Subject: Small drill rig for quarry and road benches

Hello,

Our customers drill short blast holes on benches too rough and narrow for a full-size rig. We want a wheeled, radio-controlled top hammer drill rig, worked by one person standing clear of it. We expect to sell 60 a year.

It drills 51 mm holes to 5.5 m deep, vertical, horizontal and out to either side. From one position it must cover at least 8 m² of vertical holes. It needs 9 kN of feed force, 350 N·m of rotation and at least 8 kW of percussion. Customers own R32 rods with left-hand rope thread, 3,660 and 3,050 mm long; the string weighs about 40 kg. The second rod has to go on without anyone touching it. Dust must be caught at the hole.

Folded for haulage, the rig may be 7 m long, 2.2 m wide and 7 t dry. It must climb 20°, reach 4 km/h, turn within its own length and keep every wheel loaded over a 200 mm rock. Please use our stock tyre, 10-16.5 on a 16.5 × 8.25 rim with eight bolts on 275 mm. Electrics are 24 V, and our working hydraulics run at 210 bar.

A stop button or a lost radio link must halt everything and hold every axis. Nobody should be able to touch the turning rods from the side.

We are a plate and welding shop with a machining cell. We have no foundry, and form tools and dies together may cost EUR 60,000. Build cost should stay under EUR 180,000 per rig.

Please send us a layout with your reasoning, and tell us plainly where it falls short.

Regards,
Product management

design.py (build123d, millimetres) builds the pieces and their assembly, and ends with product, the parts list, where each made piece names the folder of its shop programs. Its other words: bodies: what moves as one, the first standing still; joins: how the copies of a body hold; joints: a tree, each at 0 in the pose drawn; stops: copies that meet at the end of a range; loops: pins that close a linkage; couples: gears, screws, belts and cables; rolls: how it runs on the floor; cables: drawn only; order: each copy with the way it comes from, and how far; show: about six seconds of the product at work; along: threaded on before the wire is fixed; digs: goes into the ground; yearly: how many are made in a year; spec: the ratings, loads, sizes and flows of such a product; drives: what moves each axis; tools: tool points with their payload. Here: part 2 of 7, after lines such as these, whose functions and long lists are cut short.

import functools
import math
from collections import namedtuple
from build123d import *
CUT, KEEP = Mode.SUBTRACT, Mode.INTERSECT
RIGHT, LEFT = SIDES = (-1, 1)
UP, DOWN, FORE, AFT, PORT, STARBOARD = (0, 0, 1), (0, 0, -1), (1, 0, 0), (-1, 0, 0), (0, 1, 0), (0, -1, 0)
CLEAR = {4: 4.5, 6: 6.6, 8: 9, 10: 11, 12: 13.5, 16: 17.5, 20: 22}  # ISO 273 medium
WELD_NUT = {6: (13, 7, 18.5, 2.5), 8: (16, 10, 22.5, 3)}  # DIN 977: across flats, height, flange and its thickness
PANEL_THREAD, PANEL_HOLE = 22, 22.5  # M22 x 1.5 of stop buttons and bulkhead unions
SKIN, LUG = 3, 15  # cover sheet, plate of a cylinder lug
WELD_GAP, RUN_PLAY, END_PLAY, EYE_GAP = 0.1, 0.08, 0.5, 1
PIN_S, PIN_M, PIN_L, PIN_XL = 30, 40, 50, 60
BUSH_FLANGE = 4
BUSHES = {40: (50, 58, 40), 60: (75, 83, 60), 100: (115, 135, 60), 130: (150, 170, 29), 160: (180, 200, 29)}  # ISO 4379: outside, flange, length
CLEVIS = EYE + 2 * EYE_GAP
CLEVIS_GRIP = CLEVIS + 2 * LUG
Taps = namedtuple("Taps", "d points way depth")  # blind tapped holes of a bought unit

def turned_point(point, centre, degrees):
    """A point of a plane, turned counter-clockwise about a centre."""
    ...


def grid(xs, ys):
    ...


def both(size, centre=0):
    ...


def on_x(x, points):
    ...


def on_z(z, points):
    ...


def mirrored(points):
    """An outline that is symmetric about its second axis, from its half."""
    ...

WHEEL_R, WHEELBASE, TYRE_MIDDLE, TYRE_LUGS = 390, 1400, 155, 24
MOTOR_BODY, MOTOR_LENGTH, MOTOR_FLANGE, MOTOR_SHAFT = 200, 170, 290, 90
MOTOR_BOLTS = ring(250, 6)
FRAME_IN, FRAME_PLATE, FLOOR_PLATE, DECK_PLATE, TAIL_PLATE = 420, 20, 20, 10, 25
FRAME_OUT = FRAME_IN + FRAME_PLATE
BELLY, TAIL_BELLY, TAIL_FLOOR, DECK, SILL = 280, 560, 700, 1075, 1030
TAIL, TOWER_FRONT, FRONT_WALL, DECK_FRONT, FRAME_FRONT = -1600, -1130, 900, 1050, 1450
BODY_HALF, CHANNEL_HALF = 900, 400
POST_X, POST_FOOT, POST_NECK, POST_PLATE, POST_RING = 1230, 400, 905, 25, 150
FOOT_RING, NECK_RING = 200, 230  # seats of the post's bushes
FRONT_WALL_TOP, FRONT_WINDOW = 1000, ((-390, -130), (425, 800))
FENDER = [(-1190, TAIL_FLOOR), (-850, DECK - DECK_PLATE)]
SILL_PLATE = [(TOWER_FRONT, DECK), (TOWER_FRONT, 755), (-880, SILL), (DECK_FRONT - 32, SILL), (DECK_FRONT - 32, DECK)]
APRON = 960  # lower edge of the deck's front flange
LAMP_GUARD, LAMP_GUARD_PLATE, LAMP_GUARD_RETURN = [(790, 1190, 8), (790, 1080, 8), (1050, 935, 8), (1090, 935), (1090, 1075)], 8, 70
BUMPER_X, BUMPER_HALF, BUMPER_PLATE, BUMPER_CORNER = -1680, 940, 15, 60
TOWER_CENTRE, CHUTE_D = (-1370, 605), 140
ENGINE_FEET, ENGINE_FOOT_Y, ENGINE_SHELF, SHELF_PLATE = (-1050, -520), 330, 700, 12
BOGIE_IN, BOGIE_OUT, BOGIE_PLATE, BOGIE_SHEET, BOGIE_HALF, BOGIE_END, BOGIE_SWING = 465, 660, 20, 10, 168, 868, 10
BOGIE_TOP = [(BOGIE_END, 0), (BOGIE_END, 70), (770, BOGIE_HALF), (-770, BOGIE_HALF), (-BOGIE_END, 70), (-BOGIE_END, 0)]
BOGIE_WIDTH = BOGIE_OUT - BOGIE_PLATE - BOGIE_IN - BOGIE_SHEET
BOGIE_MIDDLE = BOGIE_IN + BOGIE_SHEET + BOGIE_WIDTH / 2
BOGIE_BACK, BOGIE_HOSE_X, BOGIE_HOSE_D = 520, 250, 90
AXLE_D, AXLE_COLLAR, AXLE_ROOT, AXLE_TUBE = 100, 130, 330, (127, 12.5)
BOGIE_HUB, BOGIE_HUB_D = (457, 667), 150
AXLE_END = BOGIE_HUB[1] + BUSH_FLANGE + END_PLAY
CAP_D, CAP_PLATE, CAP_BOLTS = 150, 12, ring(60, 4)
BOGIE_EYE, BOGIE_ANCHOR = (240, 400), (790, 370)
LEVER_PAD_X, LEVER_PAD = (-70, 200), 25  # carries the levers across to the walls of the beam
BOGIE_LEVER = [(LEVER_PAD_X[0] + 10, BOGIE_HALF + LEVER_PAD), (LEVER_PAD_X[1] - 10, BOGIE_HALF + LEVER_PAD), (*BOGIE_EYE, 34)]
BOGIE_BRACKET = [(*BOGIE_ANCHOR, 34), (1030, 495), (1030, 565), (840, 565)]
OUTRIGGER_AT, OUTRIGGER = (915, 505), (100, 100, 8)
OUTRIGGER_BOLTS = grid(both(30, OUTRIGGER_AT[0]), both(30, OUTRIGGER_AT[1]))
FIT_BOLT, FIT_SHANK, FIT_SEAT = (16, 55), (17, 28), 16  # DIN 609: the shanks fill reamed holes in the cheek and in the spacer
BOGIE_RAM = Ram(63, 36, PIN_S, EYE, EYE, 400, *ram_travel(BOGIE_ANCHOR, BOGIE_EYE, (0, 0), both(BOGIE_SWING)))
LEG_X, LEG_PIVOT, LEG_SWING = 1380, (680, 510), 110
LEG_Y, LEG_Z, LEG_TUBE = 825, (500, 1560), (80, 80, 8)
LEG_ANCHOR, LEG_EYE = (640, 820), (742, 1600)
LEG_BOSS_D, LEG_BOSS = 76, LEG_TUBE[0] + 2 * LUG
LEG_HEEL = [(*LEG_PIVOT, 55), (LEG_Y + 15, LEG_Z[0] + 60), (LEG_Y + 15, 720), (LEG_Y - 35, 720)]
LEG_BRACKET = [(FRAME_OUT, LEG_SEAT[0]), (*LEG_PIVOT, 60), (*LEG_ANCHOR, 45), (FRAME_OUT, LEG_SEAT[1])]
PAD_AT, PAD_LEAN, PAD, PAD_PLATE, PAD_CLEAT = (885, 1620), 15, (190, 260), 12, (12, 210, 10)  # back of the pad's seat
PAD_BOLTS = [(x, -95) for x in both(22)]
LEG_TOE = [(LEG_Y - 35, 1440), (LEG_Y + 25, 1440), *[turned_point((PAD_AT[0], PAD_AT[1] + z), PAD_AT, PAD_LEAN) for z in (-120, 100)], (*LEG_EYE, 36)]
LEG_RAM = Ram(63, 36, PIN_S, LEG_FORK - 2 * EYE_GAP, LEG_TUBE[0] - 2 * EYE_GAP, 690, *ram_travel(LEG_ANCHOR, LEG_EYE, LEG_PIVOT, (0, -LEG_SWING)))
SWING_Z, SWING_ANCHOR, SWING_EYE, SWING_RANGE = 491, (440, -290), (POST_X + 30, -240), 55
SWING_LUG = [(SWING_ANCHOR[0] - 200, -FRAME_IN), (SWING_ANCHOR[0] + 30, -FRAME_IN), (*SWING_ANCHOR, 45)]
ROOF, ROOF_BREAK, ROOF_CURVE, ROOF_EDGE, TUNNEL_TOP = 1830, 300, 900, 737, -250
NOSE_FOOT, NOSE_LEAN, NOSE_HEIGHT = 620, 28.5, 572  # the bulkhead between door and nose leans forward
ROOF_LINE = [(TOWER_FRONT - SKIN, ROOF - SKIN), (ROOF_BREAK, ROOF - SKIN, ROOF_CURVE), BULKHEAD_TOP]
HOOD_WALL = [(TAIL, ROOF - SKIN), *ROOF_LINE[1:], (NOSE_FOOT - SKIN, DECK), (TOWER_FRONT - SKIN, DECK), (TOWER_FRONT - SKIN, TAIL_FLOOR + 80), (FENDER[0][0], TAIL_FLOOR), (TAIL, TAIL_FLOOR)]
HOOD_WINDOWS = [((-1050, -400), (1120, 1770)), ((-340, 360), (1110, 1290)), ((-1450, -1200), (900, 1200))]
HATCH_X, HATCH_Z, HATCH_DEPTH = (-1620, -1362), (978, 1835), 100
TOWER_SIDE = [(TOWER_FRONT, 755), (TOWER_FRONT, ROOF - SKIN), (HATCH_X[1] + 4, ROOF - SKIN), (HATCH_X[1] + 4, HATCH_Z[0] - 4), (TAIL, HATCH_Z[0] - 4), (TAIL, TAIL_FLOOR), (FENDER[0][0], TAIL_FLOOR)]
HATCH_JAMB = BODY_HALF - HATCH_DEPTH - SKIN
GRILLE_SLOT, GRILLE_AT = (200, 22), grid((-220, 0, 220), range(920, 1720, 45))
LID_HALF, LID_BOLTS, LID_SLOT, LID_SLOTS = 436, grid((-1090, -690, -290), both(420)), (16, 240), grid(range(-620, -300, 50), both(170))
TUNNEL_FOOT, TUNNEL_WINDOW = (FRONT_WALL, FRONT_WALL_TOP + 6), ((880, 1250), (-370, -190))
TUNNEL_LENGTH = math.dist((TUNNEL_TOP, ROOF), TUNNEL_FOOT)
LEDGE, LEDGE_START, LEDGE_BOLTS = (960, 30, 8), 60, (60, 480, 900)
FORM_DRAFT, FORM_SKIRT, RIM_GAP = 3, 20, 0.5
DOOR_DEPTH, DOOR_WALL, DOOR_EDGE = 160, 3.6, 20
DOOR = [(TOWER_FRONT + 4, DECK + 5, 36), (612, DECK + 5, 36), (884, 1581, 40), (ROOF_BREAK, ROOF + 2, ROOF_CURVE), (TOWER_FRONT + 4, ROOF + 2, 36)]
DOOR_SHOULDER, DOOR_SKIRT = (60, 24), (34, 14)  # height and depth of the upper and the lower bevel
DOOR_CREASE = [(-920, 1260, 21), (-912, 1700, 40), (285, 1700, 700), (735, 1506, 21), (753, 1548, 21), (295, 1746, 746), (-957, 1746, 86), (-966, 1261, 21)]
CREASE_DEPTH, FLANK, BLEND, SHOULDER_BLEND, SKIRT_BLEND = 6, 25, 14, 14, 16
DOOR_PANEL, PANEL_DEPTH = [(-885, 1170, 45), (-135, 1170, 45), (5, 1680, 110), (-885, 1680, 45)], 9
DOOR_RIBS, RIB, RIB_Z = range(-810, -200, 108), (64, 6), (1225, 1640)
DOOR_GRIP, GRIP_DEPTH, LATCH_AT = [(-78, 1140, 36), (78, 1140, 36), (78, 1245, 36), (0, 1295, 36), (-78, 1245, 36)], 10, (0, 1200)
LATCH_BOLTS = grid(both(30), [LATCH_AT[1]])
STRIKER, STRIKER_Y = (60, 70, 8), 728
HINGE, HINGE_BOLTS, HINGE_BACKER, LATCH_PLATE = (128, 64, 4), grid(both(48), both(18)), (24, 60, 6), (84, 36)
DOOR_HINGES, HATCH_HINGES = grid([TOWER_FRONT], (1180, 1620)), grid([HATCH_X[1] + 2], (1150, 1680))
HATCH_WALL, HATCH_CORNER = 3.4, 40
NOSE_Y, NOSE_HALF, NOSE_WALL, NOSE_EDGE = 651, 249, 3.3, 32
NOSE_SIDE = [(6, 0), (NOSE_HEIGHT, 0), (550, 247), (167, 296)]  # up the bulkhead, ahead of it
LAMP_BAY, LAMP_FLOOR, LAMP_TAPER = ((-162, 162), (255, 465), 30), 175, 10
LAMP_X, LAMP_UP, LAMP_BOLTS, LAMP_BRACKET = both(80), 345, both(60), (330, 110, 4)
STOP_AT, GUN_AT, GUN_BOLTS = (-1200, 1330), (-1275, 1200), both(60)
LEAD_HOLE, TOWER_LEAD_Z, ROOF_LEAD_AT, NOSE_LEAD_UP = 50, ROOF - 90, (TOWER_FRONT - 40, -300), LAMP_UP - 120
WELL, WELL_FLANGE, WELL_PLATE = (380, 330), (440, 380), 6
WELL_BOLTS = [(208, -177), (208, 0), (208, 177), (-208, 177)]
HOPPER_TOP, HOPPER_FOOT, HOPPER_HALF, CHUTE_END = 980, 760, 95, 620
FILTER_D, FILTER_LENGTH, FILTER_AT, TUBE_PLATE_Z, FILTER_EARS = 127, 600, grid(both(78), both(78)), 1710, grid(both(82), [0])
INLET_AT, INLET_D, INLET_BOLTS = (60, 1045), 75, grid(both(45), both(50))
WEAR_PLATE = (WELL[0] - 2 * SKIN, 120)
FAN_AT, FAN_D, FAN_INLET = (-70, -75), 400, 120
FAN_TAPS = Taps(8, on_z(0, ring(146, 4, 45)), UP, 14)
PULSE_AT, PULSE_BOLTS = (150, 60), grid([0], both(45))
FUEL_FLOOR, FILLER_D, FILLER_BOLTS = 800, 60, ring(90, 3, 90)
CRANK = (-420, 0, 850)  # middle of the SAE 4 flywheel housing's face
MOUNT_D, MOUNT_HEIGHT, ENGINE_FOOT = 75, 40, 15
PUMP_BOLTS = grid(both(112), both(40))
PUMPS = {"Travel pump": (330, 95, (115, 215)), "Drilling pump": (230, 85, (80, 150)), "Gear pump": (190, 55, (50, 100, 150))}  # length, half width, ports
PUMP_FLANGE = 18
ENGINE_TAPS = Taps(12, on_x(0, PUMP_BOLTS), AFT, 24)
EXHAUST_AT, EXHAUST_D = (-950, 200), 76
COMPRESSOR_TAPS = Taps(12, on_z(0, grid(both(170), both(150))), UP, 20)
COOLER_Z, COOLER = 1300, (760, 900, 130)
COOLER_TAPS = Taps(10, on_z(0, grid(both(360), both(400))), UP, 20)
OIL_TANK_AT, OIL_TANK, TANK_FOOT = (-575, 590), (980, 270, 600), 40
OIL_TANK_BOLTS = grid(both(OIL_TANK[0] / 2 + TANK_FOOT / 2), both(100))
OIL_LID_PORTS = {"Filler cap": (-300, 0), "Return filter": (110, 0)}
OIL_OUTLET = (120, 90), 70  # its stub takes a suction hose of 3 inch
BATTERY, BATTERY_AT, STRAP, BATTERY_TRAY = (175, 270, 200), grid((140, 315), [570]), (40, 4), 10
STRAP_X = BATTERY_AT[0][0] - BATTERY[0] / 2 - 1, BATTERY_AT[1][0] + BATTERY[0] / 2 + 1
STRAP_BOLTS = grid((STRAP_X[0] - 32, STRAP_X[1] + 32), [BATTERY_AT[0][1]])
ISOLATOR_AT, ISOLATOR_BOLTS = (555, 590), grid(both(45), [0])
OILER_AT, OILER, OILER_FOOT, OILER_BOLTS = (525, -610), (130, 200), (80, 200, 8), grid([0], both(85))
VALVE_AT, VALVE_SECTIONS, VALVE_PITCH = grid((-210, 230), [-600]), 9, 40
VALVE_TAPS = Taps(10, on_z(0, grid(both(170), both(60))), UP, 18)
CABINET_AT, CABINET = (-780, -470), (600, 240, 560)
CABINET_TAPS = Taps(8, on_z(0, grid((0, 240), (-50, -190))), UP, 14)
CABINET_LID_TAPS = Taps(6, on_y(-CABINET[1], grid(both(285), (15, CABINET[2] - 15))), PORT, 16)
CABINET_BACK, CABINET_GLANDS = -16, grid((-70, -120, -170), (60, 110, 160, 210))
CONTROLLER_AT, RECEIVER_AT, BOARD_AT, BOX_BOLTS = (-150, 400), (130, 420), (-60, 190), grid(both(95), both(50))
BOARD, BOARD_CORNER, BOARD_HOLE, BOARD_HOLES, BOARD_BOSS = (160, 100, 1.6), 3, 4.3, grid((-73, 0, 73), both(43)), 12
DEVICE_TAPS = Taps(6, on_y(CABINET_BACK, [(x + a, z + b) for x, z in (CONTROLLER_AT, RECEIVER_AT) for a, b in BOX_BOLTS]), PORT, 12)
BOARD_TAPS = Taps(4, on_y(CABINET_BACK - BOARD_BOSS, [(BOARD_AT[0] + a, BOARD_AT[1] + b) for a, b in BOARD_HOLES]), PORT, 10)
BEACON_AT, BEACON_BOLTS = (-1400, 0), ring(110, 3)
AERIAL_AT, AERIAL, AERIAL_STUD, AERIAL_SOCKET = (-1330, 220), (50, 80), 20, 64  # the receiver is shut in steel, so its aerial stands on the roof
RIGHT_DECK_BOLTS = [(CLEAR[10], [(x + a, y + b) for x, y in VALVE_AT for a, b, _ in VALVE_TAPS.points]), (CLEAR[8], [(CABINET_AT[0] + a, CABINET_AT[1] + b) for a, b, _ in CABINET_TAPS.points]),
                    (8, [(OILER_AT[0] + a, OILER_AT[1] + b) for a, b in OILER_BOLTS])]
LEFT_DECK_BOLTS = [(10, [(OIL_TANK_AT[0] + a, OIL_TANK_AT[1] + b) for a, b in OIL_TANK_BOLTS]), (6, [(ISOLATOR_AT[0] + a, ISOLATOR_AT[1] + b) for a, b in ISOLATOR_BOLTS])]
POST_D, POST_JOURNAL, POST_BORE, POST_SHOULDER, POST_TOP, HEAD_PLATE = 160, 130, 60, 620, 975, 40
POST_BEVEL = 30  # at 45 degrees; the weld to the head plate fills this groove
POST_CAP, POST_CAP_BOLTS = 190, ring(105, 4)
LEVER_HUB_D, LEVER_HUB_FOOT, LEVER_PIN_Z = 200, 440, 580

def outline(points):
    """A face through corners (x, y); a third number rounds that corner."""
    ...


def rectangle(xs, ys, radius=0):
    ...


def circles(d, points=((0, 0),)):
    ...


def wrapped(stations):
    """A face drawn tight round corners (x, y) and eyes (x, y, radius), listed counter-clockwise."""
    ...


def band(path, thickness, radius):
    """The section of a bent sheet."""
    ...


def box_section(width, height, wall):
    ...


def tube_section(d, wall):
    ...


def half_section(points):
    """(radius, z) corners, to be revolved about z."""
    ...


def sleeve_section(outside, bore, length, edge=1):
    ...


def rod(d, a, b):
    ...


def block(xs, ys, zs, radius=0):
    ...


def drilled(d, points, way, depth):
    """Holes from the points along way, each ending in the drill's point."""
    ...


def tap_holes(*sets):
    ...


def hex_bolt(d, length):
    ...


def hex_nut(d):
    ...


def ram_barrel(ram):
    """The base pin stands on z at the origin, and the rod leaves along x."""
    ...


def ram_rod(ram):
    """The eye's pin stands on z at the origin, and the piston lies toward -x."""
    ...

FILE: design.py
def make_front_wall():
    with BuildPart() as wall:
        extrude(rectangle(both(FRAME_IN), (BELLY, FRONT_WALL_TOP)), FRAME_PLATE)
        extrude(rectangle(*FRONT_WINDOW, 40), FRAME_PLATE, mode=CUT)
    return wall.part


def make_axle_tube():
    with BuildPart() as tube:
        extrude(tube_section(*AXLE_TUBE), FRAME_IN, both=True)
    return tube.part


def make_stub_axle():
    with BuildPart() as axle:
        add(stub_axle_blank())
        add(drilled(12, on_z(AXLE_END - FRAME_OUT, CAP_BOLTS), DOWN, 26), mode=CUT)
    return axle.part


def stub_axle_blank():
    root, collar, end, journal = AXLE_ROOT - FRAME_OUT, BOGIE_HUB[0] - BUSH_FLANGE - END_PLAY - FRAME_OUT, AXLE_END - FRAME_OUT, (AXLE_D - RUN_PLAY) / 2
    with BuildPart() as axle:
        revolve(half_section([(0, root), (AXLE_D / 2 - 2, root), (AXLE_D / 2, root + 2), (AXLE_D / 2, 0), (AXLE_COLLAR / 2, 0), (AXLE_COLLAR / 2, collar), (journal, collar), (journal, end - 2), (journal - 1, end), (0, end)]), Axis.Z)
    return axle.part


def make_post_foot_plate():
    with BuildPart() as foot:
        extrude(rectangle((FRONT_WALL + FRAME_PLATE, FRAME_FRONT), both(FRAME_IN)), POST_PLATE)
        with Locations((POST_X, 0)):
            Hole((FOOT_RING + WELD_GAP) / 2)
    return foot.part


def make_post_neck_plate():
    with BuildPart() as neck:
        extrude(rectangle((FRONT_WALL + FRAME_PLATE, POST_X + POST_RING), both(FRAME_IN)), POST_PLATE)
        with Locations((POST_X, 0)):
            Hole((NECK_RING + WELD_GAP) / 2)
    return neck.part


def make_post_foot_ring():
    return boss(FOOT_RING, BUSHES[POST_JOURNAL][0], POST_PLATE)


def make_post_neck_ring():
    return boss(NECK_RING, BUSHES[POST_D][0], POST_PLATE)


def make_swing_anchor_lug():
    return lug(SWING_LUG, {PIN_M: [SWING_ANCHOR]})


def lug(stations, holes, thickness=LUG):
    """A plate round its eyes; holes is {diameter: points}."""
    with BuildPart() as plate:
        extrude(wrapped(stations), thickness)
        for d, points in holes.items():
            with Locations(*points):
                Hole(d / 2)
    return plate.part


def make_engine_shelf():
    reach = FRAME_IN - ENGINE_FOOT_Y
    return lug([(-110, reach), (0, 0, 50), (110, reach)], {12: [(0, 0)]}, SHELF_PLATE)


def deck(side, bolts):
    with BuildPart() as plate:
        extrude(Plane.XZ.offset(-side * CHANNEL_HALF) * band([(DECK_FRONT, APRON), (DECK_FRONT, DECK), (TOWER_FRONT - SKIN, DECK)], DECK_PLATE, 22), BODY_HALF - DECK_PLATE - CHANNEL_HALF, dir=outward(side))
        for d, points in bolts:
            add([rod(d, (x, y, DECK - DECK_PLATE), (x, y, DECK)) for x, y in points], mode=CUT)
    return plate.part


def make_right_deck():
    return deck(RIGHT, RIGHT_DECK_BOLTS)


def make_left_deck():
    return deck(LEFT, LEFT_DECK_BOLTS)


def make_sill():
    with BuildPart() as sill:
        extrude(outline(SILL_PLATE), DECK_PLATE)
    return sill.part


def make_fender():
    with BuildPart() as fender:
        extrude(rectangle((0, math.dist(*FENDER) - 2 * SKIN), both((BODY_HALF - DECK_PLATE - FRAME_OUT) / 2)), SKIN)
    return fender.part


def make_lamp_guard():
    with BuildPart() as guard:
        extrude(outline(LAMP_GUARD), LAMP_GUARD_PLATE)
    return guard.part


def make_lamp_guard_end():
    with BuildPart() as end:
        extrude(rectangle(both(LAMP_GUARD_RETURN / 2), (LAMP_GUARD[3][1], LAMP_GUARD[4][1]), 4), LAMP_GUARD_PLATE)
    return end.part


def make_tail_floor():
    rear, half, front = BUMPER_X + BUMPER_PLATE, BUMPER_HALF - BUMPER_PLATE, FENDER[0][0]
    with BuildPart() as floor:
        extrude(outline([(front, -half), (front, half), (rear, half, BUMPER_CORNER), (rear, -half, BUMPER_CORNER)]), TAIL_PLATE)
        extrude(rectangle((-1420, front + 100), both(CHANNEL_HALF - 40), 30), TAIL_PLATE, mode=CUT)
        with Locations((TOWER_CENTRE[0], -TOWER_CENTRE[1])):
            Hole(CHUTE_D / 2 + 15)
    return floor.part


def make_bumper():
    front = FENDER[0][0]
    with BuildPart() as bumper:
        extrude(band([(front, BUMPER_HALF), (BUMPER_X, BUMPER_HALF), (BUMPER_X, -BUMPER_HALF), (front, -BUMPER_HALF)], BUMPER_PLATE, BUMPER_CORNER), TAIL_FLOOR - TAIL_BELLY)
    return bumper.part


# ---- Bogies
def make_bogie_face():
    with BuildPart() as face:
        extrude(outline([(x, s * z, 28) for s in (1, -1) for x, z in BOGIE_TOP[1:-1][::s]]), BOGIE_PLATE)
        Hole((BOGIE_HUB_D + WELD_GAP) / 2)
        with Locations(*grid(both(WHEELBASE / 2), [0])):
            Hole((MOTOR_BODY + 1) / 2)
            with Locations(*MOTOR_BOLTS):
                Hole(CLEAR[16] / 2)
    return face.part


def make_bogie_back():
    with BuildPart() as back:
        extrude(rectangle(both(BOGIE_BACK), both(BOGIE_HALF), 4), BOGIE_SHEET)
        Hole((BOGIE_HUB_D + WELD_GAP) / 2)
    return back.part


def make_bogie_shell():
    with BuildPart() as shell:
        extrude(Plane.XZ * band(BOGIE_TOP, BOGIE_SHEET, 22), BOGIE_WIDTH / 2, both=True)
        add(rod(BOGIE_HOSE_D, (-BOGIE_HOSE_X, 0, 0), (-BOGIE_HOSE_X, 0, BOGIE_HALF)), mode=CUT)
    return shell.part


def boss(outside, bore, length):
    with BuildPart() as sleeve:
        revolve(sleeve_section(outside, bore, length), Axis.Z)
    return sleeve.part


def make_bogie_hub():
    return boss(BOGIE_HUB_D, BUSHES[AXLE_D][0], BOGIE_HUB[1] - BOGIE_HUB[0])


def make_lever_pad():
    with BuildPart() as pad:
        extrude(rectangle(LEVER_PAD_X, both(BOGIE_WIDTH / 2 + BOGIE_SHEET / 2), 6), LEVER_PAD)
    return pad.part


def make_bogie_lever():
    return lug(BOGIE_LEVER, {PIN_S: [BOGIE_EYE]})


def make_bogie_bracket():
    return lug(BOGIE_BRACKET, {PIN_S: [BOGIE_ANCHOR]})


def make_bogie_bracket_cheek():
    return lug(BOGIE_BRACKET, {PIN_S: [BOGIE_ANCHOR], FIT_SHANK[0]: OUTRIGGER_BOLTS})


def make_bracket_spacer():
    with BuildPart() as spacer:
        extrude(rectangle(both(OUTRIGGER[0] / 2), both(OUTRIGGER[1] / 2)), CLEVIS)
        with Locations(*[(x - OUTRIGGER_AT[0], z - OUTRIGGER_AT[1], CLEVIS) for x, z in OUTRIGGER_BOLTS]):
            CounterBoreHole(FIT_BOLT[0] / 2, FIT_SHANK[0] / 2, FIT_SEAT)
    return spacer.part


def box_tube(section, length):
    with BuildPart() as tube:
        extrude(box_section(*section), length)
    return tube.part


def make_fit_bolt():
    with BuildPart() as bolt:
        add(hex_bolt(*FIT_BOLT))
        extrude(circles(FIT_SHANK[0]), -FIT_SHANK[1])
    return bolt.part


def make_outrigger():
    return box_tube(OUTRIGGER, BOGIE_MIDDLE - CLEVIS_GRIP / 2 - FRAME_OUT)


def make_axle_cap():
    with BuildPart() as cap:
        extrude(circles(CAP_D), CAP_PLATE)
        with Locations(*CAP_BOLTS):
            Hole(CLEAR[12] / 2)
    return cap.part


def make_bogie_cylinder_barrel():
    return ram_barrel(BOGIE_RAM)


def make_bogie_cylinder_rod():
    return ram_rod(BOGIE_RAM)


# ---- Legs
def make_leg_bracket():
    return lug(LEG_BRACKET, {PIN_M: [LEG_PIVOT], PIN_S: [LEG_ANCHOR]})


def make_leg_tube():
    return box_tube(LEG_TUBE, LEG_Z[1] - LEG_Z[0])


def make_leg_end_cap():
    with BuildPart() as cap:
        extrude(rectangle(both(LEG_TUBE[0] / 2 - 1), both(LEG_TUBE[1] / 2 + 10), 8), DECK_PLATE)
    return cap.part


def make_leg_heel():
    return lug(LEG_HEEL, {LEG_BOSS_D + WELD_GAP: [LEG_PIVOT]})


def make_leg_boss():
    return boss(LEG_BOSS_D, BUSHES[PIN_M][0], LEG_BOSS)


def make_leg_toe():
    return lug(LEG_TOE, {PIN_S: [LEG_EYE]})


def make_pad_seat():
    with BuildPart() as seat:
        extrude(rectangle(both(PAD[0] / 2 - 15), both(PAD[1] / 2 - 5), 8), PAD_PLATE)
        with Locations(*PAD_BOLTS):
            Hole(12 / 2)
    return seat.part


def make_pad():
    with BuildPart() as pad:
        extrude(rectangle(both(PAD[0] / 2), both(PAD[1] / 2), 8), PAD_PLATE)
        with Locations(*PAD_BOLTS):
            Hole(CLEAR[12] / 2)
    return pad.part


def make_pad_cleat():
    with BuildPart() as cleat:
        extrude(rectangle(both(PAD_CLEAT[0] / 2), both(PAD_CLEAT[1] / 2)), PAD_CLEAT[2])
    return cleat.part


def make_leg_cylinder_barrel():
    return ram_barrel(LEG_RAM)


def make_leg_cylinder_rod():
    return ram_rod(LEG_RAM)


# ---- Hood
def shifted(points, by):
    return [(by[0] + x, by[1] + y) for x, y in points]


def hinge_bolts(hinges, leaf):
    return [p for at in hinges for p in shifted([b for b in HINGE_BOLTS if b[0] * leaf > 0], at)]


def tower_bolts():
    return hinge_bolts(DOOR_HINGES, -1) + hinge_bolts(HATCH_HINGES, 1) + shifted(grid([0], GUN_BOLTS), GUN_AT)


def tail_roof_bolts():
    return [(TOWER_CENTRE[0] + x, s * (TOWER_CENTRE[1] - y)) for s in SIDES for x, y in WELL_BOLTS] + shifted(BEACON_BOLTS, BEACON_AT)


def roof_bolts(side):
    return [(x, y) for x, y in LID_BOLTS if y * side > 0]


def weld_nut(d):
    flats, height, flange, thickness = WELD_NUT[d]
    with BuildPart() as nut:
        with BuildSketch():
            RegularPolygon(flats / 2, 6, major_radius=False)
        extrude(amount=height)
        extrude(circles(flange), thickness)
        Hole(d / 2)
    return nut.part


def make_weld_nut_m6():
    return weld_nut(6)


def make_weld_nut_m8():
    return weld_nut(8)


def make_hood_wall():
    with BuildPart() as wall:
        extrude(outline(HOOD_WALL), SKIN)
        for xs, zs in HOOD_WINDOWS:
            extrude(rectangle(xs, zs, 40), SKIN, mode=CUT)
    return wall.part


def make_tower_front():
    with BuildPart() as front:
        extrude(rectangle(both((BODY_HALF - CHANNEL_HALF) / 2 - SKIN), (DECK, ROOF - SKIN)), SKIN)
        with Locations((0, TOWER_LEAD_Z)):
            Hole(LEAD_HOLE / 2)
    return front.part


def make_tower_side():
    with BuildPart() as side:
        extrude(outline(TOWER_SIDE), SKIN)
        with Locations(*tower_bolts()):
            Hole(CLEAR[6] / 2)
        with Locations(STOP_AT):
            Hole(PANEL_HOLE / 2)
    return side.part


def make_tail_panel():
    with BuildPart() as panel:
        extrude(outline(mirrored([(BODY_HALF, TAIL_FLOOR), (BODY_HALF, HATCH_Z[0] - 4), (HATCH_JAMB, HATCH_Z[0] - 4), (HATCH_JAMB, ROOF - SKIN)])), SKIN)
        with BuildSketch():
            with Locations(*GRILLE_AT):
                SlotOverall(*GRILLE_SLOT)
        extrude(amount=SKIN, mode=CUT)
        with Locations(*[(y, COOLER_Z + z) for y, z, _ in COOLER_TAPS.points]):
            Hole(CLEAR[10] / 2)
    return panel.part


def make_tail_roof():
    half = [(BODY_HALF, TOWER_FRONT - SKIN), (BODY_HALF, HATCH_X[1] + 4), (HATCH_JAMB, HATCH_X[1] + 4), (HATCH_JAMB, TAIL - SKIN)]
    with BuildPart() as roof:
        extrude(outline([(x, y) for y, x in mirrored(half)]), SKIN)
        for s in SIDES:
            extrude(rectangle(both(WELL[0] / 2 + 3, TOWER_CENTRE[0]), both(WELL[1] / 2 + 3, s * TOWER_CENTRE[1]), 4), SKIN, mode=CUT)
        with Locations(*tail_roof_bolts()):
            Hole(CLEAR[6] / 2)
        with Locations(BEACON_AT, ROOF_LEAD_AT):
            Hole(LEAD_HOLE / 2)
        with Locations(AERIAL_AT):
            Hole(PANEL_HOLE / 2)
    return roof.part


def roof_strip(side):
    with BuildPart() as strip:
        extrude(Plane.XZ.offset(-side * CHANNEL_HALF) * band(ROOF_LINE, SKIN, ROOF_CURVE), ROOF_EDGE - CHANNEL_HALF, dir=outward(side))
        add([rod(CLEAR[6], (x, y, ROOF - SKIN), (x, y, ROOF)) for x, y in roof_bolts(side)], mode=CUT)
    return strip.part


def make_right_roof():
    return roof_strip(RIGHT)


def make_left_roof():
    return roof_strip(LEFT)


def make_nose_bulkhead():
    with BuildPart() as bulkhead:
        extrude(rectangle(both(NOSE_HALF + 2), (SKIN * math.tan(math.radians(NOSE_LEAN)), NOSE_HEIGHT)), SKIN)
        with Locations((0, NOSE_LEAD_UP)):
            Hole(LEAD_HOLE / 2)
    return bulkhead.part


def lamp_bolts():
    return [(x + a, LAMP_UP) for x in LAMP_X for a in LAMP_BOLTS]


def lamp_leads():
    return grid(LAMP_X, [LAMP_UP])


def make_lamp_bracket():
    width, height, sheet = LAMP_BRACKET
    top = LAMP_FLOOR - NOSE_WALL
    with BuildPart() as bracket:
        extrude(Plane.XZ.offset(-LAMP_UP) * band([(width / 2 + 10, 0), (width / 2 + 10, top), (-width / 2 - 10, top), (-width / 2 - 10, 0)], sheet, 5), height / 2, both=True)
        for d, points in ((CLEAR[8], lamp_bolts()), (13, lamp_leads())):
            add([rod(d, (x, y, top - sheet), (x, y, top)) for x, y in points], mode=CUT)
    return bracket.part


def make_lamp_plate():
    xs, ys, corner = LAMP_BAY
    with BuildPart() as plate:
        extrude(rectangle((xs[0] + 4, xs[1] - 4), (ys[0] + 4, ys[1] - 4), corner), SKIN)
        for d, points in ((CLEAR[8], lamp_bolts()), (13, lamp_leads())):
            with Locations(*points):
                Hole(d / 2)
    return plate.part


def make_tunnel_ledge():
    length, width, thickness = LEDGE
    with BuildPart() as ledge:
        extrude(rectangle((0, length), both(width / 2)), thickness)
        with Locations(*grid(LEDGE_BOLTS, [0])):
            Hole(8 / 2)
    return ledge.part


def tunnel_bolts():
    return grid([LEDGE_START + x for x in LEDGE_BOLTS], both(CHANNEL_HALF - LEDGE[1] / 2))


def make_tunnel_cover():
    with BuildPart() as cover:
        extrude(rectangle((5, TUNNEL_LENGTH), both(CHANNEL_HALF - 2), 6), SKIN)
        extrude(rectangle(TUNNEL_WINDOW[0], (TUNNEL_WINDOW[1][0] + 10, TUNNEL_WINDOW[1][1]), 50), SKIN, mode=CUT)
        with Locations(*tunnel_bolts()):
            Hole(CLEAR[8] / 2)
    return cover.part


def make_engine_lid():
    with BuildPart() as lid:
        extrude(rectangle((TOWER_FRONT - 10, TUNNEL_TOP), both(LID_HALF), 10), SKIN)
        with BuildSketch():
            with Locations(*LID_SLOTS):
                SlotOverall(*LID_SLOT[::-1], rotation=90)
        extrude(amount=SKIN, mode=CUT)
        with Locations(*LID_BOLTS):
            Hole(CLEAR[6] / 2)
        with Locations(EXHAUST_AT):
            Hole(EXHAUST_D / 2 + 15)
    return lid.part


def make_striker():
    with BuildPart() as striker:
        extrude(outline([(-STRIKER[0] / 2, 0), (STRIKER[0] / 2, 0), (STRIKER[0] / 2, STRIKER[1], 10), (-STRIKER[0] / 2, STRIKER[1], 10)]), STRIKER[2])
    return striker.part


def inset(points, by):
    """The corners of an outline drawn so far inside this one."""
    corners = [Vector(p[0], p[1]) for p in points]
    hand = math.copysign(1, sum(a.cross(b).Z for a, b in zip(corners, [*corners[1:], corners[0]])))
    moved = []
    for k, p in enumerate(points):
        a, b = (corners[k] - corners[k - 1]).normalized(), (corners[(k + 1) % len(points)] - corners[k]).normalized()
        q = corners[k] + (a + b).rotate(Axis.Z, 90 * hand) * (by / (1 + a.dot(b)))
        moved.append((q.X, q.Y, *[r - by * math.copysign(1, a.cross(b).Z * hand) for r in p[2:]]))
    return moved


def frustum(points, *levels):
    """A solid through levels (z, inset) of one outline."""
    return Solid.make_loft([(Plane.XY.offset(z) * outline(inset(points, by))).wire() for z, by in levels], ruled=True)


def tray(points, depth, edge, wall):
    """A drafted tray with a round edge, from below its rim; wall > 0 gives its inside."""
    slope = math.tan(math.radians(FORM_DRAFT))
    with BuildPart() as solid:
        extrude(Plane.XY.offset(-FORM_SKIRT) * outline(inset(points, wall * math.hypot(1, slope) - FORM_SKIRT * slope)), FORM_SKIRT + depth - wall)
        draft(solid.faces().sort_by(Axis.Z)[1:-1], Plane.XY.offset(-FORM_SKIRT), FORM_DRAFT)
        fillet(solid.edges().group_by(Axis.Z)[-1], edge - wall)
    return solid.part


def above_rim(outside, inside):
    with BuildPart() as shell:
        add(outside)
        add(inside, mode=CUT)
        split(bisect_by=Plane.XY.offset(RIM_GAP), keep=Keep.TOP)
    return shell.part


def level_edges(shape, z):
    return shape.edges().filter_by(lambda e: all(abs((e @ s).Z - z) < 0.01 for s in (0, 0.5, 1)))


def door_shoulder(wall):
    """All that lies under the rounded bevel along the door's upper edge."""
    (height, depth), rear, knee = DOOR_SHOULDER, DOOR[0][0] - 900, DOOR[3]
    over = [(rear, 0), (2600, 0), turned_point((knee[0] + 2400, knee[1]), knee, math.degrees(math.atan2(DOOR[2][1] - knee[1], DOOR[2][0] - knee[0]))), knee, (rear, knee[1])]
    section = inset([(-40, -60), (10, DOOR_DEPTH - depth), (10 + 1.5 * height, DOOR_DEPTH + depth / 2), (400, DOOR_DEPTH + depth / 2), (400, -60)], wall)[:3]
    with BuildPart() as shoulder:
        add(frustum(over, *[(z, by) for by, z in section]))
        fillet(level_edges(shoulder, section[1][1]).sort_by(Axis.Y)[-3:], DOOR_EDGE - wall)
    return shoulder.part


def creases(shape):
    """The sharp edges above the rim."""
    sides = {}
    for face in shape.faces():
        for edge in face.edges():
            sides.setdefault(edge, []).append(face.normal_at(edge @ 0.5))
    return [edge for edge, normals in sides.items() if (edge @ 0.5).Z > DOOR_DEPTH / 2 and normals[0].dot(normals[-1]) < 0.999]


def mound(points, foot, height, wall):
    """A pad with soft flanks and a rounded top; a negative height makes it the tool for a hollow."""
    run, shift = 1 / math.tan(math.radians(FLANK)), math.copysign(wall * math.tan(math.radians(FLANK / 2)), height)
    with BuildPart() as pad:
        add(frustum(points, (foot - math.copysign(0.5, height), shift - 0.5 * run), (foot + height, shift + abs(height) * run)))
        fillet(level_edges(pad, foot + height), BLEND - math.copysign(wall, height))
    return pad.part


def door_form(wall=0):
    """The right door as seen from outside; wall > 0 gives its inside."""
    face, (rise, sink) = DOOR_DEPTH - wall, DOOR_SKIRT
    low, floor = DOOR_DEPTH - wall * math.hypot(1, sink / rise), face - PANEL_DEPTH
    rib = mound([(x, z, RIB[0] / 2 - 1) for x, z in mirrored([(RIB[0] / 2, z) for z in RIB_Z])], floor, RIB[1], wall)
    flat_at = lambda z: max((f for f in door.faces() if abs(f.center().Z - z) < 0.01), key=lambda f: f.area)
    with BuildPart() as door:
        add(tray(DOOR, DOOR_DEPTH, DOOR_EDGE, wall))
        add(door_shoulder(wall), mode=KEEP)
        fillet(creases(door), SHOULDER_BLEND - wall)
        extrude(Plane.YZ * outline([(DOOR[0][1] - rise, low - 2 * sink), (DOOR[0][1] + 2 * rise, low + sink), (DOOR[0][1] - rise, low + sink)]), 2000, both=True, mode=CUT)
        fillet(creases(door), SKIRT_BLEND - wall)
        for points, depth in ((DOOR_CREASE, CREASE_DEPTH), (DOOR_PANEL, PANEL_DEPTH), (DOOR_GRIP, GRIP_DEPTH)):
            add(mound(points, face, -depth, wall), mode=CUT)
        fillet([e for wire in flat_at(face).inner_wires() for e in wire.edges()], BLEND - wall)
        add([Pos(x) * rib for x in DOOR_RIBS])
        fillet([e for wire in flat_at(floor).inner_wires() for e in wire.edges()], BLEND + wall)
    return door.part


@functools.cache
def door():
    with BuildPart() as shell:
        add(above_rim(door_form(), door_form(DOOR_WALL)))
        holes = [(CLEAR[6], p) for p in hinge_bolts(DOOR_HINGES, 1) + LATCH_BOLTS] + [(PANEL_HOLE, LATCH_AT)]
        add([rod(d, (*p, DOOR_DEPTH - 25), (*p, DOOR_DEPTH)) for d, p in holes], mode=CUT)
    return shell.part


def make_right_door():
    return door()


def make_left_door():
    with BuildPart() as shell:
        mirror(door(), Plane.YZ)
    return shell.part


def hatch_form(wall=0):
    half, height = (HATCH_X[1] - HATCH_X[0]) / 2, (HATCH_Z[1] - HATCH_Z[0]) / 2
    return tray([(x, y, HATCH_CORNER) for x, y in ((-half, -height), (half, -height), (half, height), (-half, height))], HATCH_DEPTH, DOOR_EDGE, wall)


def hatch(side):
    middle = sum(HATCH_X) / 2, sum(HATCH_Z) / 2
    with BuildPart() as shell:
        add(above_rim(hatch_form(), hatch_form(HATCH_WALL)))
        with Locations(*[(-side * (x - middle[0]), z - middle[1]) for x, z in hinge_bolts(HATCH_HINGES, -1)]):
            Hole(CLEAR[6] / 2)
    return shell.part


def make_right_hatch():
    return hatch(RIGHT)


def make_left_hatch():
    return hatch(LEFT)


def nose_form(wall=0):
    (low, _), (high, _), crown, chin = NOSE_SIDE
    below = -FORM_SKIRT - wall
    side = [(low + below * (chin[0] - low) / chin[1], below), (high + below * (crown[0] - high) / crown[1], below), crown, chin]
    slope = math.tan(math.radians(FORM_DRAFT))
    plan = mirrored([(NOSE_HALF - below * slope, below), (NOSE_HALF - 400 * slope, 400)])
    (x0, x1), (y0, y1), corner = LAMP_BAY
    flare = math.tan(math.radians(LAMP_TAPER))
    with BuildPart() as bay:
        extrude(Plane.XY.offset(LAMP_FLOOR - wall) * outline(inset([(x0, y0, corner), (x1, y0, corner), (x1, y1, corner), (x0, y1, corner)], -6 - wall * (math.hypot(1, flare) - flare))), 160, taper=-LAMP_TAPER)
        fillet(bay.edges().group_by(Axis.Z)[0], 8 + wall)
    with BuildPart() as nose:
        extrude(Plane.YZ * outline(inset(side, wall)), 2 * NOSE_HALF, both=True)
        extrude(Plane.XZ * outline(inset(plan, wall)), 2 * NOSE_HEIGHT, both=True, mode=KEEP)
        fillet([e for e in nose.edges() if e.center().Z > 0], NOSE_EDGE - wall)
        add(bay.part, mode=CUT)
        fillet(max(nose.faces().filter_by(GeomType.PLANE), key=lambda f: f.center().Z).inner_wires()[0].edges(), 9 - wall)
    return nose.part


def make_nose():
    with BuildPart() as shell:
        add(above_rim(nose_form(), nose_form(NOSE_WALL)))
        for d, points in ((CLEAR[8], lamp_bolts()), (13, lamp_leads())):
            add([rod(d, (x, y, LAMP_FLOOR - 10), (x, y, LAMP_FLOOR + 1)) for x, y in points], mode=CUT)
    return shell.part


def make_hinge():
    with BuildPart() as hinge:
        extrude(rectangle(both(HINGE[0] / 2), both(HINGE[1] / 2), 8) - circles(CLEAR[6], HINGE_BOLTS), HINGE[2])
        add(rod(14, (0, -HINGE[1] / 2, 8), (0, HINGE[1] / 2, 8)))
    return hinge.part


def make_hinge_backer():
    width, height, thickness = HINGE_BACKER
    with BuildPart() as backer:
        extrude(rectangle(both(width / 2), both(height / 2), 4), thickness)
        with Locations(*[(0, z) for x, z in HINGE_BOLTS if x > 0]):
            Hole(6 / 2)
    return backer.part


def make_latch_plate():
    with BuildPart() as plate:
        extrude(rectangle(both(LATCH_PLATE[0] / 2), both(LATCH_PLATE[1] / 2), 8), SKIN)
        Hole(PANEL_HOLE / 2)
        with Locations(*[(x, 0) for x, _ in LATCH_BOLTS]):
            Hole(CLEAR[6] / 2)
    return plate.part


def make_door_latch():
    reach = BODY_HALF - GRIP_DEPTH - DOOR_WALL - STRIKER_Y
    with BuildPart() as latch:
        add([block(both(42), both(18), (-14, 0), 8), rod(22, (0, 0, -reach - 6), (0, 0, DOOR_WALL + 10)), block(both(12), (-70, 0), (-reach - 6, -reach - 0.2))])
        add(tap_holes(Taps(6, on_z(0, grid(both(30), [0])), DOWN, 12)), mode=CUT)
    return latch.part


def make_work_lamp():
    head = Pos(0, -8, 48) * Rot(-NOSE_LEAN, 0, 0)
    with BuildPart() as lamp:
        extrude(rectangle(both(72), both(14), 10) - circles(CLEAR[8], grid(LAMP_BOLTS, [0])), 4)
        add([rod(26, (0, 0, 0), (0, 0, 40)), head * block(both(42), both(48), (-18, 20), 12)])
        add([head * block(both(16, x), both(19, y), (20, 24), 6) for x, y in grid(both(19), both(22))])
    return lamp.part


def make_stop_button():
    with BuildPart() as button:
        revolve(half_section([(0, -50), (PANEL_THREAD / 2, -50), (PANEL_THREAD / 2, 0), (28, 0), (28, 4), (13, 6), (13, 22), (20, 24), (20, 34, 5), (0, 37)]), Axis.Z)
    return button.part


def make_lock_nut():
    return hex_nut(PANEL_THREAD)


def make_grommet():
    r = LEAD_HOLE / 2
    with BuildPart() as grommet:
        revolve(half_section([(r - 2.5, -7), (r - 0.5, -7), (r + 0.6, -5), (r + 0.6, 0), (r + 3, 0), (r + 3, 2), (r - 2.5, 2)]), Axis.Z)
    return grommet.part


def make_grease_gun():
    with BuildPart() as gun:
        extrude(rectangle(both(12), both(72), 6) - circles(CLEAR[6], grid([0], GUN_BOLTS)), 3)
        add([block(both(12), both(20), (0, 20)), rod(44, (0, -45, 36), (0, 45, 36)), rod(10, (0, -150, 36), (0, 135, 36)), rod(12, (-45, 120, 36), (20, 120, 36))])
    return gun.part


# ---- Dust collector
def u_shell(length, width, zs):
    """Half of an upright box: its long side lies at +y, and its legs end on y = 0."""
    with BuildPart() as shell:
        extrude(Plane.XY.offset(zs[0]) * band([(length / 2, 0), (length / 2, width / 2), (-length / 2, width / 2), (-length / 2, 0)], SKIN, 4), zs[1] - zs[0])
    return shell.part


def hopper_line():
    inside = WELL[0] / 2 - 12
    return [(-inside, HOPPER_TOP), (-HOPPER_HALF, HOPPER_FOOT), (HOPPER_HALF, HOPPER_FOOT), (inside, HOPPER_TOP)]


def collector_half(inlet):
    with BuildPart() as half:
        add(u_shell(*WELL, (HOPPER_TOP, ROOF + WELL_PLATE)))
        extrude(Plane.XZ.offset(SKIN - WELL[1] / 2) * outline(hopper_line()), -SKIN)
        for d, points in ((INLET_D, [INLET_AT]), (CLEAR[6], shifted(INLET_BOLTS, INLET_AT))) if inlet else ():
            add([rod(d, (x, 0, z), (x, WELL[1], z)) for x, z in points], mode=CUT)
    return half.part


def make_collector_inner_half():
    return collector_half(True)


def make_collector_outer_half():
    return collector_half(False)


def make_hopper():
    with BuildPart() as hopper:
        extrude(Plane.XZ * band(hopper_line(), SKIN, 4), WELL[1] / 2 - SKIN, both=True)
        add(rod(CHUTE_D - 2 * SKIN, (0, 0, HOPPER_FOOT), (0, 0, HOPPER_FOOT + SKIN)), mode=CUT)
    return hopper.part

def make_chute():
    with BuildPart() as chute:
        extrude(tube_section(CHUTE_D, SKIN), HOPPER_FOOT - CHUTE_END)
    return chute.part


def make_dump_sleeve():
    with BuildPart() as sleeve:
        revolve(half_section([(CHUTE_D / 2, 40), (CHUTE_D / 2 + 6, 40), (CHUTE_D / 2 + 6, 0), (CHUTE_D / 2 + 16, -70), (46, -130), (42, -127), (CHUTE_D / 2 + 11, -68), (CHUTE_D / 2, 0)]), Axis.Z)
    return sleeve.part


def well_floor(length, width):
    return rectangle(both(length / 2 - SKIN), both(width / 2 - SKIN), 4)


def filter_places():
    return [Pos(x, y) * Rot(0, 0, math.degrees(math.atan2(y, x))) for x, y in FILTER_AT]


def filter_bolts():
    return [tuple((at * Pos(ear)).position)[:2] for at in filter_places() for ear in FILTER_EARS]


def make_tube_plate():
    with BuildPart() as plate:
        extrude(well_floor(*WELL), WELL_PLATE)
        with Locations(*FILTER_AT):
            Hole(FILTER_D / 2 + 0.5)
        with Locations(*filter_bolts()):
            Hole(6 / 2)
    return plate.part


def make_wear_plate():
    with BuildPart() as plate:
        extrude(rectangle(both(WEAR_PLATE[0] / 2), (HOPPER_TOP + 5, HOPPER_TOP + WEAR_PLATE[1])), WELL_PLATE)
    return plate.part


def well_top(windows, holes):
    with BuildPart() as plate:
        extrude(rectangle(both(WELL_FLANGE[0] / 2), both(WELL_FLANGE[1] / 2), 8), WELL_PLATE)
        for window in windows:
            extrude(window, WELL_PLATE, mode=CUT)
        for d, points in holes:
            with Locations(*points):
                Hole(d / 2)
    return plate.part


def make_collector_flange():
    return well_top([rectangle(both(WELL[0] / 2), both(WELL[1] / 2), 4 + SKIN)], [(CLEAR[6], WELL_BOLTS)])


def make_collector_lid():
    return well_top([], [(CLEAR[6], WELL_BOLTS), (FAN_INLET, [FAN_AT]), (CLEAR[8], shifted([p[:2] for p in FAN_TAPS.points], FAN_AT)), (27, [PULSE_AT]), (6, shifted(PULSE_BOLTS, PULSE_AT))])


def make_filter():
    with BuildPart() as cartridge:
        revolve(half_section([(0, -FILTER_LENGTH), (FILTER_D / 2, -FILTER_LENGTH), (FILTER_D / 2, 0), (73, 0), (73, 6), (45, 6), (45, 8 - FILTER_LENGTH), (0, 8 - FILTER_LENGTH)]), Axis.Z)
        extrude(rectangle(both(93), both(12), 8) - circles(100) - circles(CLEAR[6], FILTER_EARS), 6)
    return cartridge.part


def make_inlet_elbow():
    with BuildPart() as elbow:
        revolve(tube_section(INLET_D + 6, SKIN).moved(Pos(0, 0, 6)), Axis((100, 0, 6), PORT), 90)
        extrude(rectangle(both(56), both(60), 8) - circles(INLET_D) - circles(CLEAR[6], INLET_BOLTS), 6)
    return elbow.part


def make_dust_fan_case():
    with BuildPart() as case:
        revolve(half_section([(FAN_INLET / 2, 0), (84, 0), (84, 18), (FAN_D / 2, 18), (FAN_D / 2, 90, 8), (50, 94), (50, 110), (38, 110), (38, 195, 6), (0, 195), (0, 150), (10, 150), (10, 87), (FAN_D / 2 - 4, 84),
                              (FAN_D / 2 - 4, 22), (FAN_INLET / 2, 22)]), Axis.Z)
        add([block((-FAN_D / 2 - 1, -FAN_D / 2 + 30), both(80), (30, 75)), *tap_holes(FAN_TAPS)], mode=CUT)
        add([rod(20, (0, y, 165), (60, y, 165)) for y in both(16)])
    return case.part


def make_dust_fan_wheel():
    with BuildPart() as wheel:
        add([rod(20 - RUN_PLAY, (0, 0, 60), (0, 0, 149.8)), rod(FAN_D - 50, (0, 0, 74), (0, 0, 78))])
        add([Rot(0, 0, 45 * k) * block((55, 170), (20, 23), (28, 74)) for k in range(8)])
    return wheel.part


def make_pulse_valve():
    with BuildPart() as valve:
        extrude(rectangle(both(20), both(56), 8) - circles(CLEAR[6], PULSE_BOLTS), 6)
        add([rod(25, (0, 0, -70), (0, 0, 0)), rod(56, (0, 0, 0), (0, 0, 45)), rod(30, (0, 0, 45), (0, 0, 85))])
    return valve.part


# ---- Tanks
def make_fuel_tank_half():
    return u_shell(*WELL, (FUEL_FLOOR, ROOF))


def make_fuel_tank_floor():
    with BuildPart() as floor:
        extrude(well_floor(*WELL), WELL_PLATE)
        Hole(16 / 2)
    return floor.part


def make_fuel_tank_lid():
    return well_top([], [(CLEAR[6], [(x, -y) for x, y in WELL_BOLTS]), (FILLER_D, [(0, 0)]), (6, FILLER_BOLTS)])


def make_filler_cap():
    with BuildPart() as cap:
        revolve(half_section([(0, -80), (FILLER_D / 2 - 2, -80), (FILLER_D / 2 - 2, 0), (54, 0), (54, 3), (30, 3), (30, 22), (36, 22), (36, 52, 8), (0, 54)]), Axis.Z)
        with Locations(*FILLER_BOLTS):
            Hole(CLEAR[6] / 2)
    return cap.part


def make_return_filter():
    with BuildPart() as head:
        revolve(half_section([(0, -320), (FILLER_D / 2 - 1, -320), (FILLER_D / 2 - 1, 0), (54, 0), (54, 3), (36, 3), (36, 70, 8), (0, 70)]), Axis.Z)
        add(rod(42, (0, 0, 40), (0, -60, 40)))
        with Locations(*FILLER_BOLTS):
            Hole(CLEAR[6] / 2)
    return head.part


def make_oil_tank_half():
    with BuildPart() as half:
        add(u_shell(*OIL_TANK[:2], (0, OIL_TANK[2])))
    return half.part


def make_oil_tank_port_half():
    (x, z), d = OIL_OUTLET
    with BuildPart() as half:
        add(u_shell(*OIL_TANK[:2], (0, OIL_TANK[2])))
        add(rod(d, (x, 0, z), (x, OIL_TANK[1], z)), mode=CUT)
    return half.part


def make_oil_outlet():
    with BuildPart() as stub:
        extrude(tube_section(OIL_OUTLET[1] + 2 * SKIN, SKIN), 40)
    return stub.part


def make_oil_tank_floor():
    with BuildPart() as floor:
        extrude(rectangle(both(OIL_TANK[0] / 2 + TANK_FOOT), both(OIL_TANK[1] / 2 + 6), 8), WELL_PLATE)
        with Locations(*OIL_TANK_BOLTS):
            Hole(CLEAR[10] / 2)
    return floor.part


def make_oil_tank_lid():
    with BuildPart() as lid:
        extrude(rectangle(both(OIL_TANK[0] / 2 + 6), both(OIL_TANK[1] / 2 + 6), 8), WELL_PLATE)
        with Locations(*OIL_LID_PORTS.values()):
            Hole(FILLER_D / 2)
            with Locations(*FILLER_BOLTS):
                Hole(6 / 2)
    return lid.part


# ---- Power pack, with the outlines of the catalogues
def make_rubber_mount():
    with BuildPart() as mount:
        revolve(half_section([(0, -12), (6, -12), (6, 0), (MOUNT_D / 2, 0), (MOUNT_D / 2, MOUNT_HEIGHT), (6, MOUNT_HEIGHT), (6, MOUNT_HEIGHT - 18), (0, MOUNT_HEIGHT - 18)]), Axis.Z)
    return mount.part


def make_engine():
    foot, (pipe_x, pipe_y) = ENGINE_SHELF + MOUNT_HEIGHT - CRANK[2], (EXHAUST_AT[0] - CRANK[0], EXHAUST_AT[1])
    feet = [x - CRANK[0] for x in ENGINE_FEET]
    with BuildPart() as engine:
        extrude(Plane.YZ.offset(-110) * outline(mirrored([(110, -240, 20), (170, -110), (170, 60), (115, 160), (115, 330), (135, 330), (135, 430), (95, 430), (95, 500, 30)])), -600)
        add([rod(410, (-110, 0, 0), (-10, 0, 0)), block((-12, 0), both(135), both(90)), rod(170, (-760, 0, 0), (-700, 0, 0)), rod(110, (-760, 0, 250), (-700, 0, 250))])
        add([block(both(45, x), both(ENGINE_FOOT_Y + 30), (foot, foot + ENGINE_FOOT), 15) for x in feet])
        add([rod(140, (-720, 175, 200), (-540, 175, 200)), rod(110, (-330, 205, 20), (-100, 205, 20)), rod(90, (-420, -150, 200), (-420, -150, 330)), rod(150, (-430, 190, 400), (-290, 190, 400))])
        add([rod(230, (-640, 160, 640), (-130, 160, 640)), rod(70, (-360, 190, 400), (-360, 160, 640)), rod(EXHAUST_D, (pipe_x, pipe_y, 640), (pipe_x, pipe_y, ROOF - CRANK[2] + 40))])
        add([rod(210, (-600, -150, 640), (-180, -150, 640)), rod(80, (-250, -100, 400), (-250, -150, 640))])
        add([*tap_holes(ENGINE_TAPS), rod(32, (0, 0, 0), (-45, 0, 0)), rod(EXHAUST_D - 6, (pipe_x, pipe_y, 780), (pipe_x, pipe_y, 1200))], mode=CUT)
        add([rod(CLEAR[12], (x, y, foot), (x, y, foot + ENGINE_FOOT)) for x, y in grid(feet, both(ENGINE_FOOT_Y))], mode=CUT)
    return engine.part


def pump_taps(name):
    return Taps(12, on_x(PUMPS[name][0], PUMP_BOLTS), AFT, PUMP_FLANGE)


def pump(name, through_drive=True):
    length, half, ports = PUMPS[name]
    flange = Plane.YZ * rectangle(both(130), both(half + 5), 20)
    with BuildPart() as case:
        extrude(Plane.YZ * rectangle(both(half), both(half), 35), length)
        extrude(flange, PUMP_FLANGE)
        add([rod(32, (-40, 0, 0), (0, 0, 0)), *[rod(40, (x, 0, 0), (x, 0, half + 25)) for x in ports]])
        add([rod(CLEAR[12], (0, y, z), (PUMP_FLANGE, y, z)) for y, z in PUMP_BOLTS], mode=CUT)
        if through_drive:
            extrude(Pos(length - PUMP_FLANGE) * flange, PUMP_FLANGE)
            add([*tap_holes(pump_taps(name)), rod(32, (length - 45, 0, 0), (length, 0, 0))], mode=CUT)
    return case.part


def make_travel_pump():
    return pump("Travel pump")


def make_drilling_pump():
    return pump("Drilling pump")


def make_gear_pump():
    return pump("Gear pump", False)


def make_compressor():
    with BuildPart() as unit:
        add([block(both(200), both(180), (0, 25), 20), rod(200, (90, 60, 25), (90, 60, 470)), rod(110, (90, 60, 470), (90, 60, 590)), block((-150, 120), (-170, -30), (25, 210), 40)])
        add([rod(110, (-260, -100, 120), (-150, -100, 120)), rod(130, (-60, -100, 210), (-60, -100, 380)), rod(50, (60, -100, 150), (90, 60, 150))])
        add(tap_holes(COMPRESSOR_TAPS), mode=CUT)
    return unit.part


def make_cooler():
    width, height, depth = COOLER
    with BuildPart() as pack:
        add([block(both(width / 2), both(height / 2), (0, depth), 10), rod(640, (0, 0, depth), (0, 0, depth + 90))])
        add([rod(630, (0, 0, depth), (0, 0, depth + 90)), *tap_holes(COOLER_TAPS)], mode=CUT)
        add([block(both(318), both(20), (depth + 80, depth + 90)), rod(90, (0, 0, depth + 80), (0, 0, depth + 200))])
        add(rod(20, (0, 0, depth + 80), (0, 0, depth + 140)), mode=CUT)
    return pack.part


def make_cooling_fan():
    depth = COOLER[2]
    with BuildPart() as fan:
        add([rod(20 - RUN_PLAY, (0, 0, depth + 40), (0, 0, depth + 139.8)), rod(150, (0, 0, depth + 15), (0, 0, depth + 70))])
        add([Pos(0, 0, depth + 42) * Rot(0, 0, 360 * k / 7) * Rot(25, 0, 0) * block((55, 300), both(45), both(2), 15) for k in range(7)])
    return fan.part


def make_battery():
    with BuildPart() as battery:
        extrude(rectangle(both(BATTERY[0] / 2), both(BATTERY[1] / 2), 6), BATTERY[2])
        add([rod(18, (0, y, BATTERY[2]), (0, y, BATTERY[2] + 18)) for y in both(105)])
    return battery.part


def make_battery_tray():
    (rear, front), y = STRAP_X, BATTERY_AT[0][1]
    with BuildPart() as frame:
        extrude(rectangle((rear - 50, front + 50), both(BATTERY[1] / 2 + 15, y), 8) - rectangle((rear + 0.8, front - 0.8), both(BATTERY[1] / 2 + 0.2, y), 3), BATTERY_TRAY)
        with Locations(*STRAP_BOLTS):
            Hole(8 / 2)
    return frame.part


def make_battery_strap():
    (rear, front), (width, sheet), top = STRAP_X, STRAP, BATTERY[2] - BATTERY_TRAY
    with BuildPart() as strap:
        extrude(Plane.XZ * band([(rear - 50, 0), (rear - 4, 0), (rear - 4, top), (front + 4, top), (front + 4, 0), (front + 50, 0)], sheet, 4), width / 2, both=True)
        with Locations(*[(x, 0) for x, _ in STRAP_BOLTS]):
            Hole(CLEAR[8] / 2)
    return strap.part


def make_isolator():
    with BuildPart() as switch:
        extrude(rectangle(both(56), both(30), 8) - circles(CLEAR[6], ISOLATOR_BOLTS), 6)
        add([rod(56, (0, 0, 0), (0, 0, 70)), block(both(6), both(28), (70, 95), 4)])
    return switch.part


def make_shank_oiler():
    (d, height), (length, width, foot) = OILER, OILER_FOOT
    with BuildPart() as oiler:
        extrude(rectangle(both(length / 2), both(width / 2), 8) - circles(CLEAR[8], OILER_BOLTS), foot)
        revolve(half_section([(0, 0), (d / 2, 0), (d / 2, height, 15), (20, height), (20, height + 15), (0, height + 15)]), Axis.Z)
    return oiler.part


def make_valve_bank():
    xs = [VALVE_PITCH * (k - (VALVE_SECTIONS - 1) / 2) for k in range(VALVE_SECTIONS)]
    with BuildPart() as bank:
        add([block(both(195), both(80), (0, 30), 8), *[block(both(VALVE_PITCH / 2 - 1, x), both(60), (30, 140), 3) for x in xs]])
        add([rod(36, (x, -125, 90), (x, -60, 90)) for x in xs] + [rod(22, (x, y, 140), (x, y, 165)) for x, y in grid(xs, both(25))])
        add(tap_holes(VALVE_TAPS), mode=CUT)
    return bank.part


def make_cabinet():
    width, depth, height = CABINET
    with BuildPart() as case:
        add(block(both(width / 2), (-depth, 0), (0, height)))
        add(block(both(width / 2 - 2), (-depth, CABINET_BACK), (2, height - 2)), mode=CUT)
        add([block(both(14, x), (-depth, 20 - depth), both(14, z)) for x, _, z in CABINET_LID_TAPS.points] + [rod(24, p, Vector(p) + (0, 0, 18)) for p in CABINET_TAPS.points])
        add([rod(8, p, (p[0], CABINET_BACK, p[2])) for p in BOARD_TAPS.points] + [rod(30, (width / 2 - 2, y, z), (width / 2 + 20, y, z)) for y, z in CABINET_GLANDS])
        add([*tap_holes(CABINET_TAPS, CABINET_LID_TAPS, DEVICE_TAPS, BOARD_TAPS), *[rod(18, (width / 2 - 2, y, z), (width / 2 + 20, y, z)) for y, z in CABINET_GLANDS]], mode=CUT)
    return case.part


def make_cabinet_lid():
    with BuildPart() as lid:
        extrude(rectangle(both(CABINET[0] / 2), (1, CABINET[2]), 5), SKIN)
        with Locations(*[(x, z) for x, _, z in CABINET_LID_TAPS.points]):
            Hole(CLEAR[6] / 2)
    return lid.part


def control_box(height, plugs):
    with BuildPart() as box:
        extrude(rectangle(both(105), both(62), 8) - circles(CLEAR[6], BOX_BOLTS), 5)
        add([block(both(82), both(62), (0, height), 8), *[block(both(18, x), (-80, -60), (12, 36), 3) for x in plugs]])
    return box.part


def make_controller():
    return control_box(45, (-50, 0, 50))


def make_radio_receiver():
    with BuildPart() as receiver:
        add(control_box(65, (-30, 30)))
        add(rod(14, (AERIAL_SOCKET, -60, 24), (AERIAL_SOCKET, -80, 24)))
    return receiver.part


def make_aerial():
    r, height = AERIAL[0] / 2, AERIAL[1]
    with BuildPart() as aerial:
        revolve(half_section([(0, -AERIAL_STUD), (PANEL_THREAD / 2, -AERIAL_STUD), (PANEL_THREAD / 2, 0), (r, 0), (r, 10), (r / 2, height, 10), (0, height)]), Axis.Z)
    return aerial.part


def make_relay_board():
    with BuildPart() as board:
        extrude(rectangle(both(BOARD[0] / 2), both(BOARD[1] / 2), BOARD_CORNER), BOARD[2])
        with Locations(*BOARD_HOLES):
            Hole(BOARD_HOLE / 2)
    return board.part


def make_board_screw():
    with BuildPart() as screw:
        revolve(half_section([(0, -8), (2, -8), (2, 0), (4, 0), (4, 1.4), (2.4, 3.1), (0, 3.1)]), Axis.Z)
    return screw.part


def make_beacon():
    with BuildPart() as beacon:
        revolve(half_section([(0, 0), (64, 0), (64, 5), (45, 5), (45, 30), (42, 100, 20), (0, 104)]), Axis.Z)
        with Locations(*BEACON_BOLTS):
            Hole(CLEAR[6] / 2)
    return beacon.part


# ---- Post
def king_post_blank():
    foot, journal, neck = POST_FOOT - END_PLAY, (POST_JOURNAL - RUN_PLAY) / 2, (POST_D - RUN_PLAY) / 2
    with BuildPart() as post:
        revolve(half_section([(POST_BORE / 2, foot), (journal - 1, foot), (journal, foot + 2), (journal, POST_SHOULDER), (neck - 1, POST_SHOULDER), (neck, POST_SHOULDER + 2), (neck, POST_TOP - POST_BEVEL), (neck - POST_BEVEL, POST_TOP), (POST_BORE / 2, POST_TOP)]), Axis.Z)
    return post.part


def make_king_post():
    with BuildPart() as post:
        add(king_post_blank())
        add([rod(PIN_L, (0, -POST_D, LEVER_PIN_Z), (0, POST_D, LEVER_PIN_Z)), *drilled(12, on_z(POST_FOOT - END_PLAY, POST_CAP_BOLTS), UP, 26)], mode=CUT)
    return post.part
